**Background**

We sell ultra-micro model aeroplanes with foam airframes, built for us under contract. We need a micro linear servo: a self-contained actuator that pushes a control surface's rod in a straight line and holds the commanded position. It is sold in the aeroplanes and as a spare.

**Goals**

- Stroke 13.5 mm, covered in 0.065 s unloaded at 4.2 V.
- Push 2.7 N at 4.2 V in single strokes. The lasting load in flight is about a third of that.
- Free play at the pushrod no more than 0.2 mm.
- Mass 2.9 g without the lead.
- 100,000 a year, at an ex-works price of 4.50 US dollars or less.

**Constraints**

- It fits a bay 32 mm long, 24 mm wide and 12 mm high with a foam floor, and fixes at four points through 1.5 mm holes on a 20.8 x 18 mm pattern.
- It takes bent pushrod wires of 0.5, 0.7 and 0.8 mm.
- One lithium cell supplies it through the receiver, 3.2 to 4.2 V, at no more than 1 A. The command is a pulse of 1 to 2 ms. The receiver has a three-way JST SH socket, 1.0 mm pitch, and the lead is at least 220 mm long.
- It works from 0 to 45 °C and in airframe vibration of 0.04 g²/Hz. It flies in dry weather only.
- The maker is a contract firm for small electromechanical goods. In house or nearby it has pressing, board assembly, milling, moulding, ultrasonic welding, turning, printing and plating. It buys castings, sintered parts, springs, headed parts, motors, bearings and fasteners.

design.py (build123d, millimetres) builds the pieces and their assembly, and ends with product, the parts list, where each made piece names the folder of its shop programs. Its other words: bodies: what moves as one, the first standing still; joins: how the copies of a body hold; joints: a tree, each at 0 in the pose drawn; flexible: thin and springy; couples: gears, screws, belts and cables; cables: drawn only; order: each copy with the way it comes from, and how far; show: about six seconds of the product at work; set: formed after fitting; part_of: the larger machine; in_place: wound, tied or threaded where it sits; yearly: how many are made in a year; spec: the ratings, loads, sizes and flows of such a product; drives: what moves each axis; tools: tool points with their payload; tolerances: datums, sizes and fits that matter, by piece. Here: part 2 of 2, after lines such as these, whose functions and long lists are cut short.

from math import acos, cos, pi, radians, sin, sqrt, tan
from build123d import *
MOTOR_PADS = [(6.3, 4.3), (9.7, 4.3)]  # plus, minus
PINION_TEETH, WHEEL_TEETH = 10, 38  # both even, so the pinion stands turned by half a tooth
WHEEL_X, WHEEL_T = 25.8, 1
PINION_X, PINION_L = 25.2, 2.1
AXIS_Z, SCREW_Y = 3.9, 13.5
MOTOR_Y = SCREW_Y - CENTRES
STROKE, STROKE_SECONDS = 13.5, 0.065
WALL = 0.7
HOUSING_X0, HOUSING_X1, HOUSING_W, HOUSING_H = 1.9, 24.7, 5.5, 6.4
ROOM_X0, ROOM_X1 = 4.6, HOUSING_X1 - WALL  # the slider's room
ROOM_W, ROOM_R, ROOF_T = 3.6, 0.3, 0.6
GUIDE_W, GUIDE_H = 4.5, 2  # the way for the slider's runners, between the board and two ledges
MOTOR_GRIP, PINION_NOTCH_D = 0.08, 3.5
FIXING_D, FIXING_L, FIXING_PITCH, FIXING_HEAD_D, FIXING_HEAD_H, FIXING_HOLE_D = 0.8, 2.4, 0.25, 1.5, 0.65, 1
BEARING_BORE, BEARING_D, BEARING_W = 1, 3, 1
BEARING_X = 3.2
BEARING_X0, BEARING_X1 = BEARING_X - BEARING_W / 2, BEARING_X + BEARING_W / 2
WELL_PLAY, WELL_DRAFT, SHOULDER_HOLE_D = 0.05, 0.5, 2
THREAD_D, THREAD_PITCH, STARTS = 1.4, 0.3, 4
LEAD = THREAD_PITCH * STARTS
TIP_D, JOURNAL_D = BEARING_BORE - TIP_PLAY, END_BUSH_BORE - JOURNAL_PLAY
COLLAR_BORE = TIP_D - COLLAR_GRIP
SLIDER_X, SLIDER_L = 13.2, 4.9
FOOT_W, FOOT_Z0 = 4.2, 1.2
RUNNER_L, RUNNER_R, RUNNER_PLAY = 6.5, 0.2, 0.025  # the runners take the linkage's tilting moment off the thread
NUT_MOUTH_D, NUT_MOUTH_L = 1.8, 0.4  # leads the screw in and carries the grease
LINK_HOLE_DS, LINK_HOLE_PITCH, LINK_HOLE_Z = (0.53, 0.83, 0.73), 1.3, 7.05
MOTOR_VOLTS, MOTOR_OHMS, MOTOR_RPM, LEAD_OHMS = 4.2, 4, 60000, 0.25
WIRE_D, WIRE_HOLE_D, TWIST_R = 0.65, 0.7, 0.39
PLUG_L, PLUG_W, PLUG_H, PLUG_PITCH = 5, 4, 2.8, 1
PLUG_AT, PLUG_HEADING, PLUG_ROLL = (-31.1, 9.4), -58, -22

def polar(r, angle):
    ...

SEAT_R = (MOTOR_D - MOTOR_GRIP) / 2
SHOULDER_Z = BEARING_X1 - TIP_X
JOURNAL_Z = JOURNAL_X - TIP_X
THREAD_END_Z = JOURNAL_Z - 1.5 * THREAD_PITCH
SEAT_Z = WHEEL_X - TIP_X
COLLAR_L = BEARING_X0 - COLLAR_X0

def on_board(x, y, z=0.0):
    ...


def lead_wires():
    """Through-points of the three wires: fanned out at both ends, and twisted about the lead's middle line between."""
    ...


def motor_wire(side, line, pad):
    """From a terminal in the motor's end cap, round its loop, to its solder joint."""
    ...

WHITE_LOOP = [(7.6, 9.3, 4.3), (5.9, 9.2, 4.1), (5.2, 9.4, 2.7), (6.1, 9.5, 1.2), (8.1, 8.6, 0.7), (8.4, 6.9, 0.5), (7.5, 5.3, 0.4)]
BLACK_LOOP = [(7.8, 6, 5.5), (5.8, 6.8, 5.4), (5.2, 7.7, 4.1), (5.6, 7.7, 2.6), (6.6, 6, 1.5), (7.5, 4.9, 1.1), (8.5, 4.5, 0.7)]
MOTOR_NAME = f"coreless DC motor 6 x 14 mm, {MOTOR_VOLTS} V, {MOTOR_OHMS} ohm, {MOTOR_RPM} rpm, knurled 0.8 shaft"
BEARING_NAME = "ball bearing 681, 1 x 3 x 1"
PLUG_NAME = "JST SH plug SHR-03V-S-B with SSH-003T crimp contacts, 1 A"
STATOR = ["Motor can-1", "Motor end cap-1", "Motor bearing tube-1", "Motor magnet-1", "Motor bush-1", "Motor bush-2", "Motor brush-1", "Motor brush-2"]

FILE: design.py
ROTOR = ["Motor winding-1", "Motor commutator-1", "Motor washer-1", "Motor shaft-1"]
MID_STROKE = (ROOM_X0 + ROOM_X1) / 2 - SLIDER_X
TRAVEL = [round(MID_STROKE - STROKE / 2, 2), round(MID_STROKE + STROKE / 2, 2)]
X = [1, 0, 0]
ON_SADDLE = [ROOM_X1 - 1, MOTOR_Y, AXIS_Z - SEAT_R]
ON_RUNNER = round((FOOT_W + ROOM_W) / 4, 2)
CLOSE = [-0.035, 0.035]  # band of the moulded fits, whose steel is trimmed after the first shots

product = {
    "name": "Micro linear servo",
    "yearly": 100000,
    "pieces": {
        "Board": {"folder": "board", "material": "FR4", "finish": "black plastic"},
        "Frame": {"folder": "frame", "material": "PA6", "finish": "black plastic"},
        "Slider": {"folder": "slider", "material": "acetal (POM)", "finish": "white plastic", "set": True,
                   "threads": [{"male": False, "d": THREAD_D, "pitch": THREAD_PITCH, "from": [-SLIDER_L / 2, 0, 0], "to": [SLIDER_L / 2 - NUT_MOUTH_L, 0, 0]}]},
        "Wiper": {"folder": "wiper", "material": "phosphor bronze", "finish": "gold", "flexible": True},
        "Lead screw": {"folder": "lead_screw", "material": "stainless steel 304", "finish": "nickel",
                       "threads": [{"male": True, "d": THREAD_D, "pitch": THREAD_PITCH, "from": [0, 0, SHOULDER_Z], "to": [0, 0, THREAD_END_Z]}]},
        "Collar": {"folder": "collar", "material": "brass C360", "finish": "brass"},
        "Gear wheel": {"folder": "gear_wheel", "material": "acetal (POM)", "finish": "white plastic"},
        "Pinion": {"folder": "pinion", "material": "PA6", "finish": "white plastic"},
        "Frame screw": {"bought": "thread-forming pan head screw for plastics 0.8 x 2.4, blunt end", "material": "steel", "finish": "zinc steel",
                        "threads": [{"male": True, "d": FIXING_D, "pitch": -FIXING_PITCH, "from": [0, 0, 0], "to": [0, 0, -FIXING_L]}]},
        "Screw bush": {"bought": "oil-filled flanged bush 1.5 x 2.5 x 1.4", "material": "sintered bronze", "finish": "bronze", "grams": 0.03},
        "Screw grease": {"bought": "PTFE grease for plastics", "material": "PTFE", "finish": "white plastic", "grams": 0.001},
        "Bearing outer ring": {"bought": BEARING_NAME, "material": "bearing steel 100Cr6", "finish": "steel", "grams": 0.02},
        "Bearing inner ring": {"bought": BEARING_NAME, "material": "bearing steel 100Cr6", "finish": "steel", "grams": 0.01},
        "Motor can": {"bought": MOTOR_NAME, "material": "steel DC01", "finish": "nickel", "grams": 0.48},
        "Motor end cap": {"bought": MOTOR_NAME, "material": "PA6", "finish": "#d9d0b4 plastic", "grams": 0.03},
        "Motor bearing tube": {"bought": MOTOR_NAME, "material": "steel", "finish": "steel", "grams": 0.08},
        "Motor magnet": {"bought": MOTOR_NAME, "material": "neodymium", "finish": "nickel", "grams": 0.6},
        "Motor bush": {"bought": MOTOR_NAME, "material": "sintered bronze", "finish": "bronze", "grams": 0.01},
        "Motor brush": {"bought": MOTOR_NAME, "material": "phosphor bronze", "finish": "gold"},
        "Motor winding": {"bought": MOTOR_NAME, "material": "copper", "finish": "copper", "grams": 0.2},
        "Motor commutator": {"bought": MOTOR_NAME, "material": "PA6", "finish": "brass", "grams": 0.02},
        "Motor washer": {"bought": MOTOR_NAME, "material": "PTFE", "finish": "white plastic", "grams": 0.001},
        "Motor shaft": {"bought": MOTOR_NAME, "material": "stainless steel 420", "finish": "steel", "grams": 0.07},
        "Carbon track": {"bought": "polymer carbon ink, printed to 5 kohm", "material": "resin", "finish": "#3c3c3c paint"},
        "Collector track": {"bought": "polymer silver ink", "material": "resin", "finish": "silver"},
        "Collar solder": {"bought": "solder Sn42Bi58, melts at 138 C", "material": "tin", "finish": "tin", "grams": 0.006},
        "Solder joint": {"bought": "solder SAC305", "material": "tin", "finish": "tin", "grams": 0.009},
        "Motor adhesive": {"bought": "black epoxy adhesive", "material": "resin", "finish": "black plastic", "grams": 0.002},
        "Bearing adhesive": {"bought": "thick black epoxy adhesive", "material": "resin", "finish": "black plastic", "grams": 0.002},
        "Strain relief": {"bought": "black neutral-cure (alkoxy) silicone adhesive", "material": "silicone", "finish": "black plastic", "grams": 0.02},
        "Plug": {"bought": PLUG_NAME, "material": "PBT", "finish": "white plastic", "grams": 0.04},
        "Plug contact": {"bought": PLUG_NAME, "material": "phosphor bronze", "finish": "tin", "grams": 0.006},
    },
    "bodies": {
        "frame": ["Board-1", "Frame-1"],
        "slider": ["Slider-1", "Wiper-1", "Screw grease-1"],
        "screw": ["Lead screw-1", "Gear wheel-1", "Collar-1", "Collar solder-1", "Bearing inner ring-1"],
        "rotor": [*ROTOR, "Pinion-1"],
    },
    "joins": [
        ["Wiper-1", "Slider-1", "stake"],
        ["Gear wheel-1", "Lead screw-1", "press"],
        ["Collar-1", "Lead screw-1", "press"],
        ["Collar solder-1", "Collar-1", "solder"],  # locks the collar; low-melting, so that frame and bearing stay cool
        ["Collar solder-1", "Lead screw-1", "solder"],
        ["Bearing outer ring-1", "Frame-1", "snap"],  # the barbs hold it down; the well's walls take the thrust
        ["Bearing adhesive-1", "Bearing outer ring-1", "glue"],
        ["Bearing adhesive-1", "Frame-1", "glue"],
        ["Screw bush-1", "Frame-1", "press"],
        ["Screw grease-1", "Slider-1", "rests"],  # it lies in the nut's mouth and clings there
        ["Pinion-1", "Motor shaft-1", "press"],
        ["Motor can-1", "Frame-1", "press"],
        ["Motor adhesive-1", "Motor can-1", "glue"],
        ["Motor adhesive-1", "Frame-1", "glue"],
        ["Solder joint-1", "Board-1", "solder"],
        ["Solder joint-2", "Board-1", "solder"],
        ["Strain relief-1", "Board-1", "glue"],
        ["Carbon track-1", "Board-1", "glue"],  # ink, screen-printed and cured
        ["Collector track-1", "Board-1", "glue"],  # ink, screen-printed and cured
    ],
    "joints": [
        {"name": "stroke", "type": "slide", "on": "frame", "moves": "slider", "at": on_board(SLIDER_X, SCREW_Y, AXIS_Z), "axis": X, "range": TRAVEL},
        {"name": "screw", "type": "hinge", "on": "frame", "moves": "screw", "at": on_board(BEARING_X1, SCREW_Y, AXIS_Z), "axis": X},
        {"name": "rotor", "type": "hinge", "on": "frame", "moves": "rotor", "at": on_board(ROOM_X1, MOTOR_Y, AXIS_Z), "axis": X},
    ],
    "couples": [
        {"follows": "screw", "drive": "stroke", "ratio": -360 / LEAD, "between": ["Lead screw-1", "Slider-1"], "starts": STARTS},
        {"follows": "rotor", "drive": "screw", "ratio": -WHEEL_TEETH / PINION_TEETH, "between": ["Pinion-1", "Gear wheel-1"]},
    ],
    # The motor gives 0.65 mN m an ampere. The rated 2.7 N takes 0.29 mN m and 0.47 A while the greased slider moves against it,
    # at 165 mm/s, and 0.11 A to hold; run dry it takes 0.42 mN m, which is all that the motor gives for single strokes.
    # Stall is 0.6 mN m at 0.95 A: 5.8 N greased, 3.8 N dry (the peak), and 2.8 N dry on 3.2 V.
    # The free speed is 316 mm/s; the speed below is the mean over an unloaded stroke, from rest.
    # The lead angle of 18 degrees is above the friction angle, so the slider doesn't wedge at a stop.
    "drives": [{"joint": "stroke", "by": ["Motor can-1", "Motor winding-1"], "rated": 2.7, "peak": 3.8, "speed": round(STROKE / STROKE_SECONDS)}],
    "tools": [{"on": "Slider-1", "at": on_board(SLIDER_X, SCREW_Y, LINK_HOLE_Z), "payload_kg": 0.272}],
    # One rail: VBAT, 3.2 to 4.2 V and 0.95 A at stall, from the receiver through the plug (1 A) and the red and brown wires to J1.
    # Command: orange wire to J1.3, through R1 to the controller U1. The motor is off when the pulses cease; there is no stop button or brake.
    # Motor: bridge Q1 to Q4 (3 A) to J2, then the white and black wires to the brushes.
    # Position: VDD (VBAT through R4, 3 mA) across the carbon track RV1; the wiper feeds the collector, and that U1 through R3.
    # The cell and its protection belong to the aeroplane. U1's program closes the position loop, brakes ahead of the stroke's ends,
    # and holds the motor's mean current, which follows from the duty and the slider's speed, to 0.4 A.
    # It keeps the cell's current to 1 A by holding the voltage down while the motor is slow or still turns the other way.
    # It is loaded through TP1 to TP5 and is not written here
    "cables": [
        *[{"d": WIRE_D, "finish": finish, "through": points}
          for finish, points in zip(("#6b4a38 plastic", "#d23a12 plastic", "#e8741a plastic"), lead_wires())],
        {"d": WIRE_D, "finish": "#e4dcc8 plastic", "through": motor_wire(1, WHITE_LOOP, MOTOR_PADS[0])},
        {"d": WIRE_D, "finish": "black plastic", "through": motor_wire(-1, BLACK_LOOP, MOTOR_PADS[1])},
    ],
    "order": [
        {"put": ["Frame-1"]},
        {"put": ["Screw bush-1"], "from": X, "travel": 4},
        {"put": ["Bearing outer ring-1", "Bearing inner ring-1"], "from": [0, 0, 1], "travel": 5},
        # a clamp on the shaft, in front of the motor's nose, takes the press's force and is the pinion's stop
        {"group": "motor", "steps": [{"put": STATOR + ROTOR}, {"put": ["Pinion-1"], "from": X, "travel": 6}]},
        {"put": ["@motor"], "from": [-1, 0, 0], "travel": 28},
        {"put": ["Motor adhesive-1"], "from": [0, 0, 1], "travel": 6},  # dispensed wet
        {"group": "slider", "steps": [{"put": ["Slider-1"]}, {"put": ["Wiper-1"], "from": [0, 0, -1], "travel": 4}]},
        {"put": ["@slider"], "from": [0, 0, -1], "travel": 12},
        {"group": "screw", "steps": [{"put": ["Lead screw-1"]}, {"put": ["Gear wheel-1"], "from": X, "travel": 5}]},
        # wound in dry through the slider, which is free to follow: the turning wheel finds its mesh with the free pinion under no press
        {"put": ["@screw"], "from": X, "travel": 28},
        {"put": ["Collar-1"], "from": [-1, 0, 0], "travel": 6},  # with an anvil behind the screw's other end
        {"put": ["Collar solder-1"], "in_place": "poured"},  # flowed with an iron
        {"put": ["Bearing adhesive-1"], "from": [0, 0, 1], "travel": 5},  # dispensed wet, once the screw has lined the bearing up
        {"put": ["Screw grease-1"], "in_place": "poured"},  # by a needle through the slot
        # the tracks are printed and cured before the board's parts are soldered
        {"group": "board", "steps": [{"put": ["Board-1"]}, {"put": ["Carbon track-1", "Collector track-1"], "from": [0, 0, 1], "travel": 2}]},
        {"put": ["@board"], "from": [0, 0, -1], "travel": 6},
        {"put": [f"Frame screw-{n}" for n in range(1, 5)], "from": [0, 0, -1], "travel": 5},
        {"put": ["Solder joint-1", "Solder joint-2"], "from": [0, -1, 1], "travel": 8},  # flowed with an iron, as are the lead's three joints
        # each contact is crimped on its wire before it goes into the plug
        {"group": "plug", "steps": [{"put": ["Plug-1"]},
                                    *[{"put": [f"Plug contact-{n}"], "from": [*polar(1, radians(PLUG_HEADING)), 0], "travel": PLUG_L + 1} for n in (1, 2, 3)]]},
        {"put": ["@plug"], "from": [0, 0, 1], "travel": 10},
        {"put": ["Strain relief-1"], "in_place": "poured"},
    ],
    "show": [{"move": {"stroke": TRAVEL[1]}, "seconds": 1.5}, {"move": {"stroke": TRAVEL[0]}, "seconds": 2},
             {"move": {"stroke": MID_STROKE + 3}, "seconds": 1.5}, {"move": {"stroke": 0}, "seconds": 1}],
    "tolerances": {
        # The bush's seat is placed from the motor's. The gears' centres lie from 0.06 under to 0.14 over their distance:
        # 0.06 each way by position, and outward 0.045 by the play in the bushes and 0.035 as the nylon takes up moisture.
        "Frame": {"datums": [[HOUSING_X1 - WALL / 2, SCREW_Y, 0], ON_SADDLE],
                  "features": [{"at": ON_SADDLE, "size": [-MOTOR_GRIP / 2, MOTOR_GRIP / 2]},
                               {"at": [HOUSING_X1 - WALL / 2, SCREW_Y, AXIS_Z], "size": CLOSE, "position": 0.12},
                               {"at": [BEARING_X, SCREW_Y, AXIS_Z - (BEARING_D + WELL_PLAY) / 2], "size": CLOSE},
                               {"at": [SLIDER_X, SCREW_Y + ON_RUNNER, GUIDE_H], "place": RUNNER_PLAY}]},
        "Slider": {"datums": [[0, ON_RUNNER, RUNNER_PLAY - AXIS_Z]],
                   "features": [{"at": [0, ON_RUNNER, GUIDE_H - RUNNER_PLAY - AXIS_Z], "place": 0.02}]},
        "Lead screw": {"features": [{"at": [TIP_D / 2, 0, SHOULDER_Z / 2], "d": TIP_D, "size": "h6"},
                                    {"at": [JOURNAL_D / 2, 0, (JOURNAL_Z + SEAT_Z) / 2], "d": JOURNAL_D, "size": "h6", "ra": 0.4}]},
        "Collar": {"features": [{"at": [0, 0, COLLAR_L / 2], "d": COLLAR_BORE, "size": "H7"}]},
        "Gear wheel": {"features": [{"at": [0, 0, WHEEL_T], "size": [CLOSE[0], 0.05]}]},  # the hub stretches 4% at most
        "Pinion": {"features": [{"at": [0, 0, PINION_L / 2], "size": CLOSE}]},
    },
    "part_of": "model aeroplane",
    "spec": {"grams": 2.9, "volts": MOTOR_VOLTS, "watts": 4, "celsius": [0, 45], "g2_per_hz": 0.04, "rpm": MOTOR_RPM,
             "work": [{"drive": "rotor", "by": "motor", "out": "stroke", "travel": STROKE, "newtons": 2.7, "rated": 0.42}],
             "loads": [{"on": "Slider-1", "newtons": 6.6, "way": X, "at": on_board(SLIDER_X, SCREW_Y, LINK_HOLE_Z)}]},
}
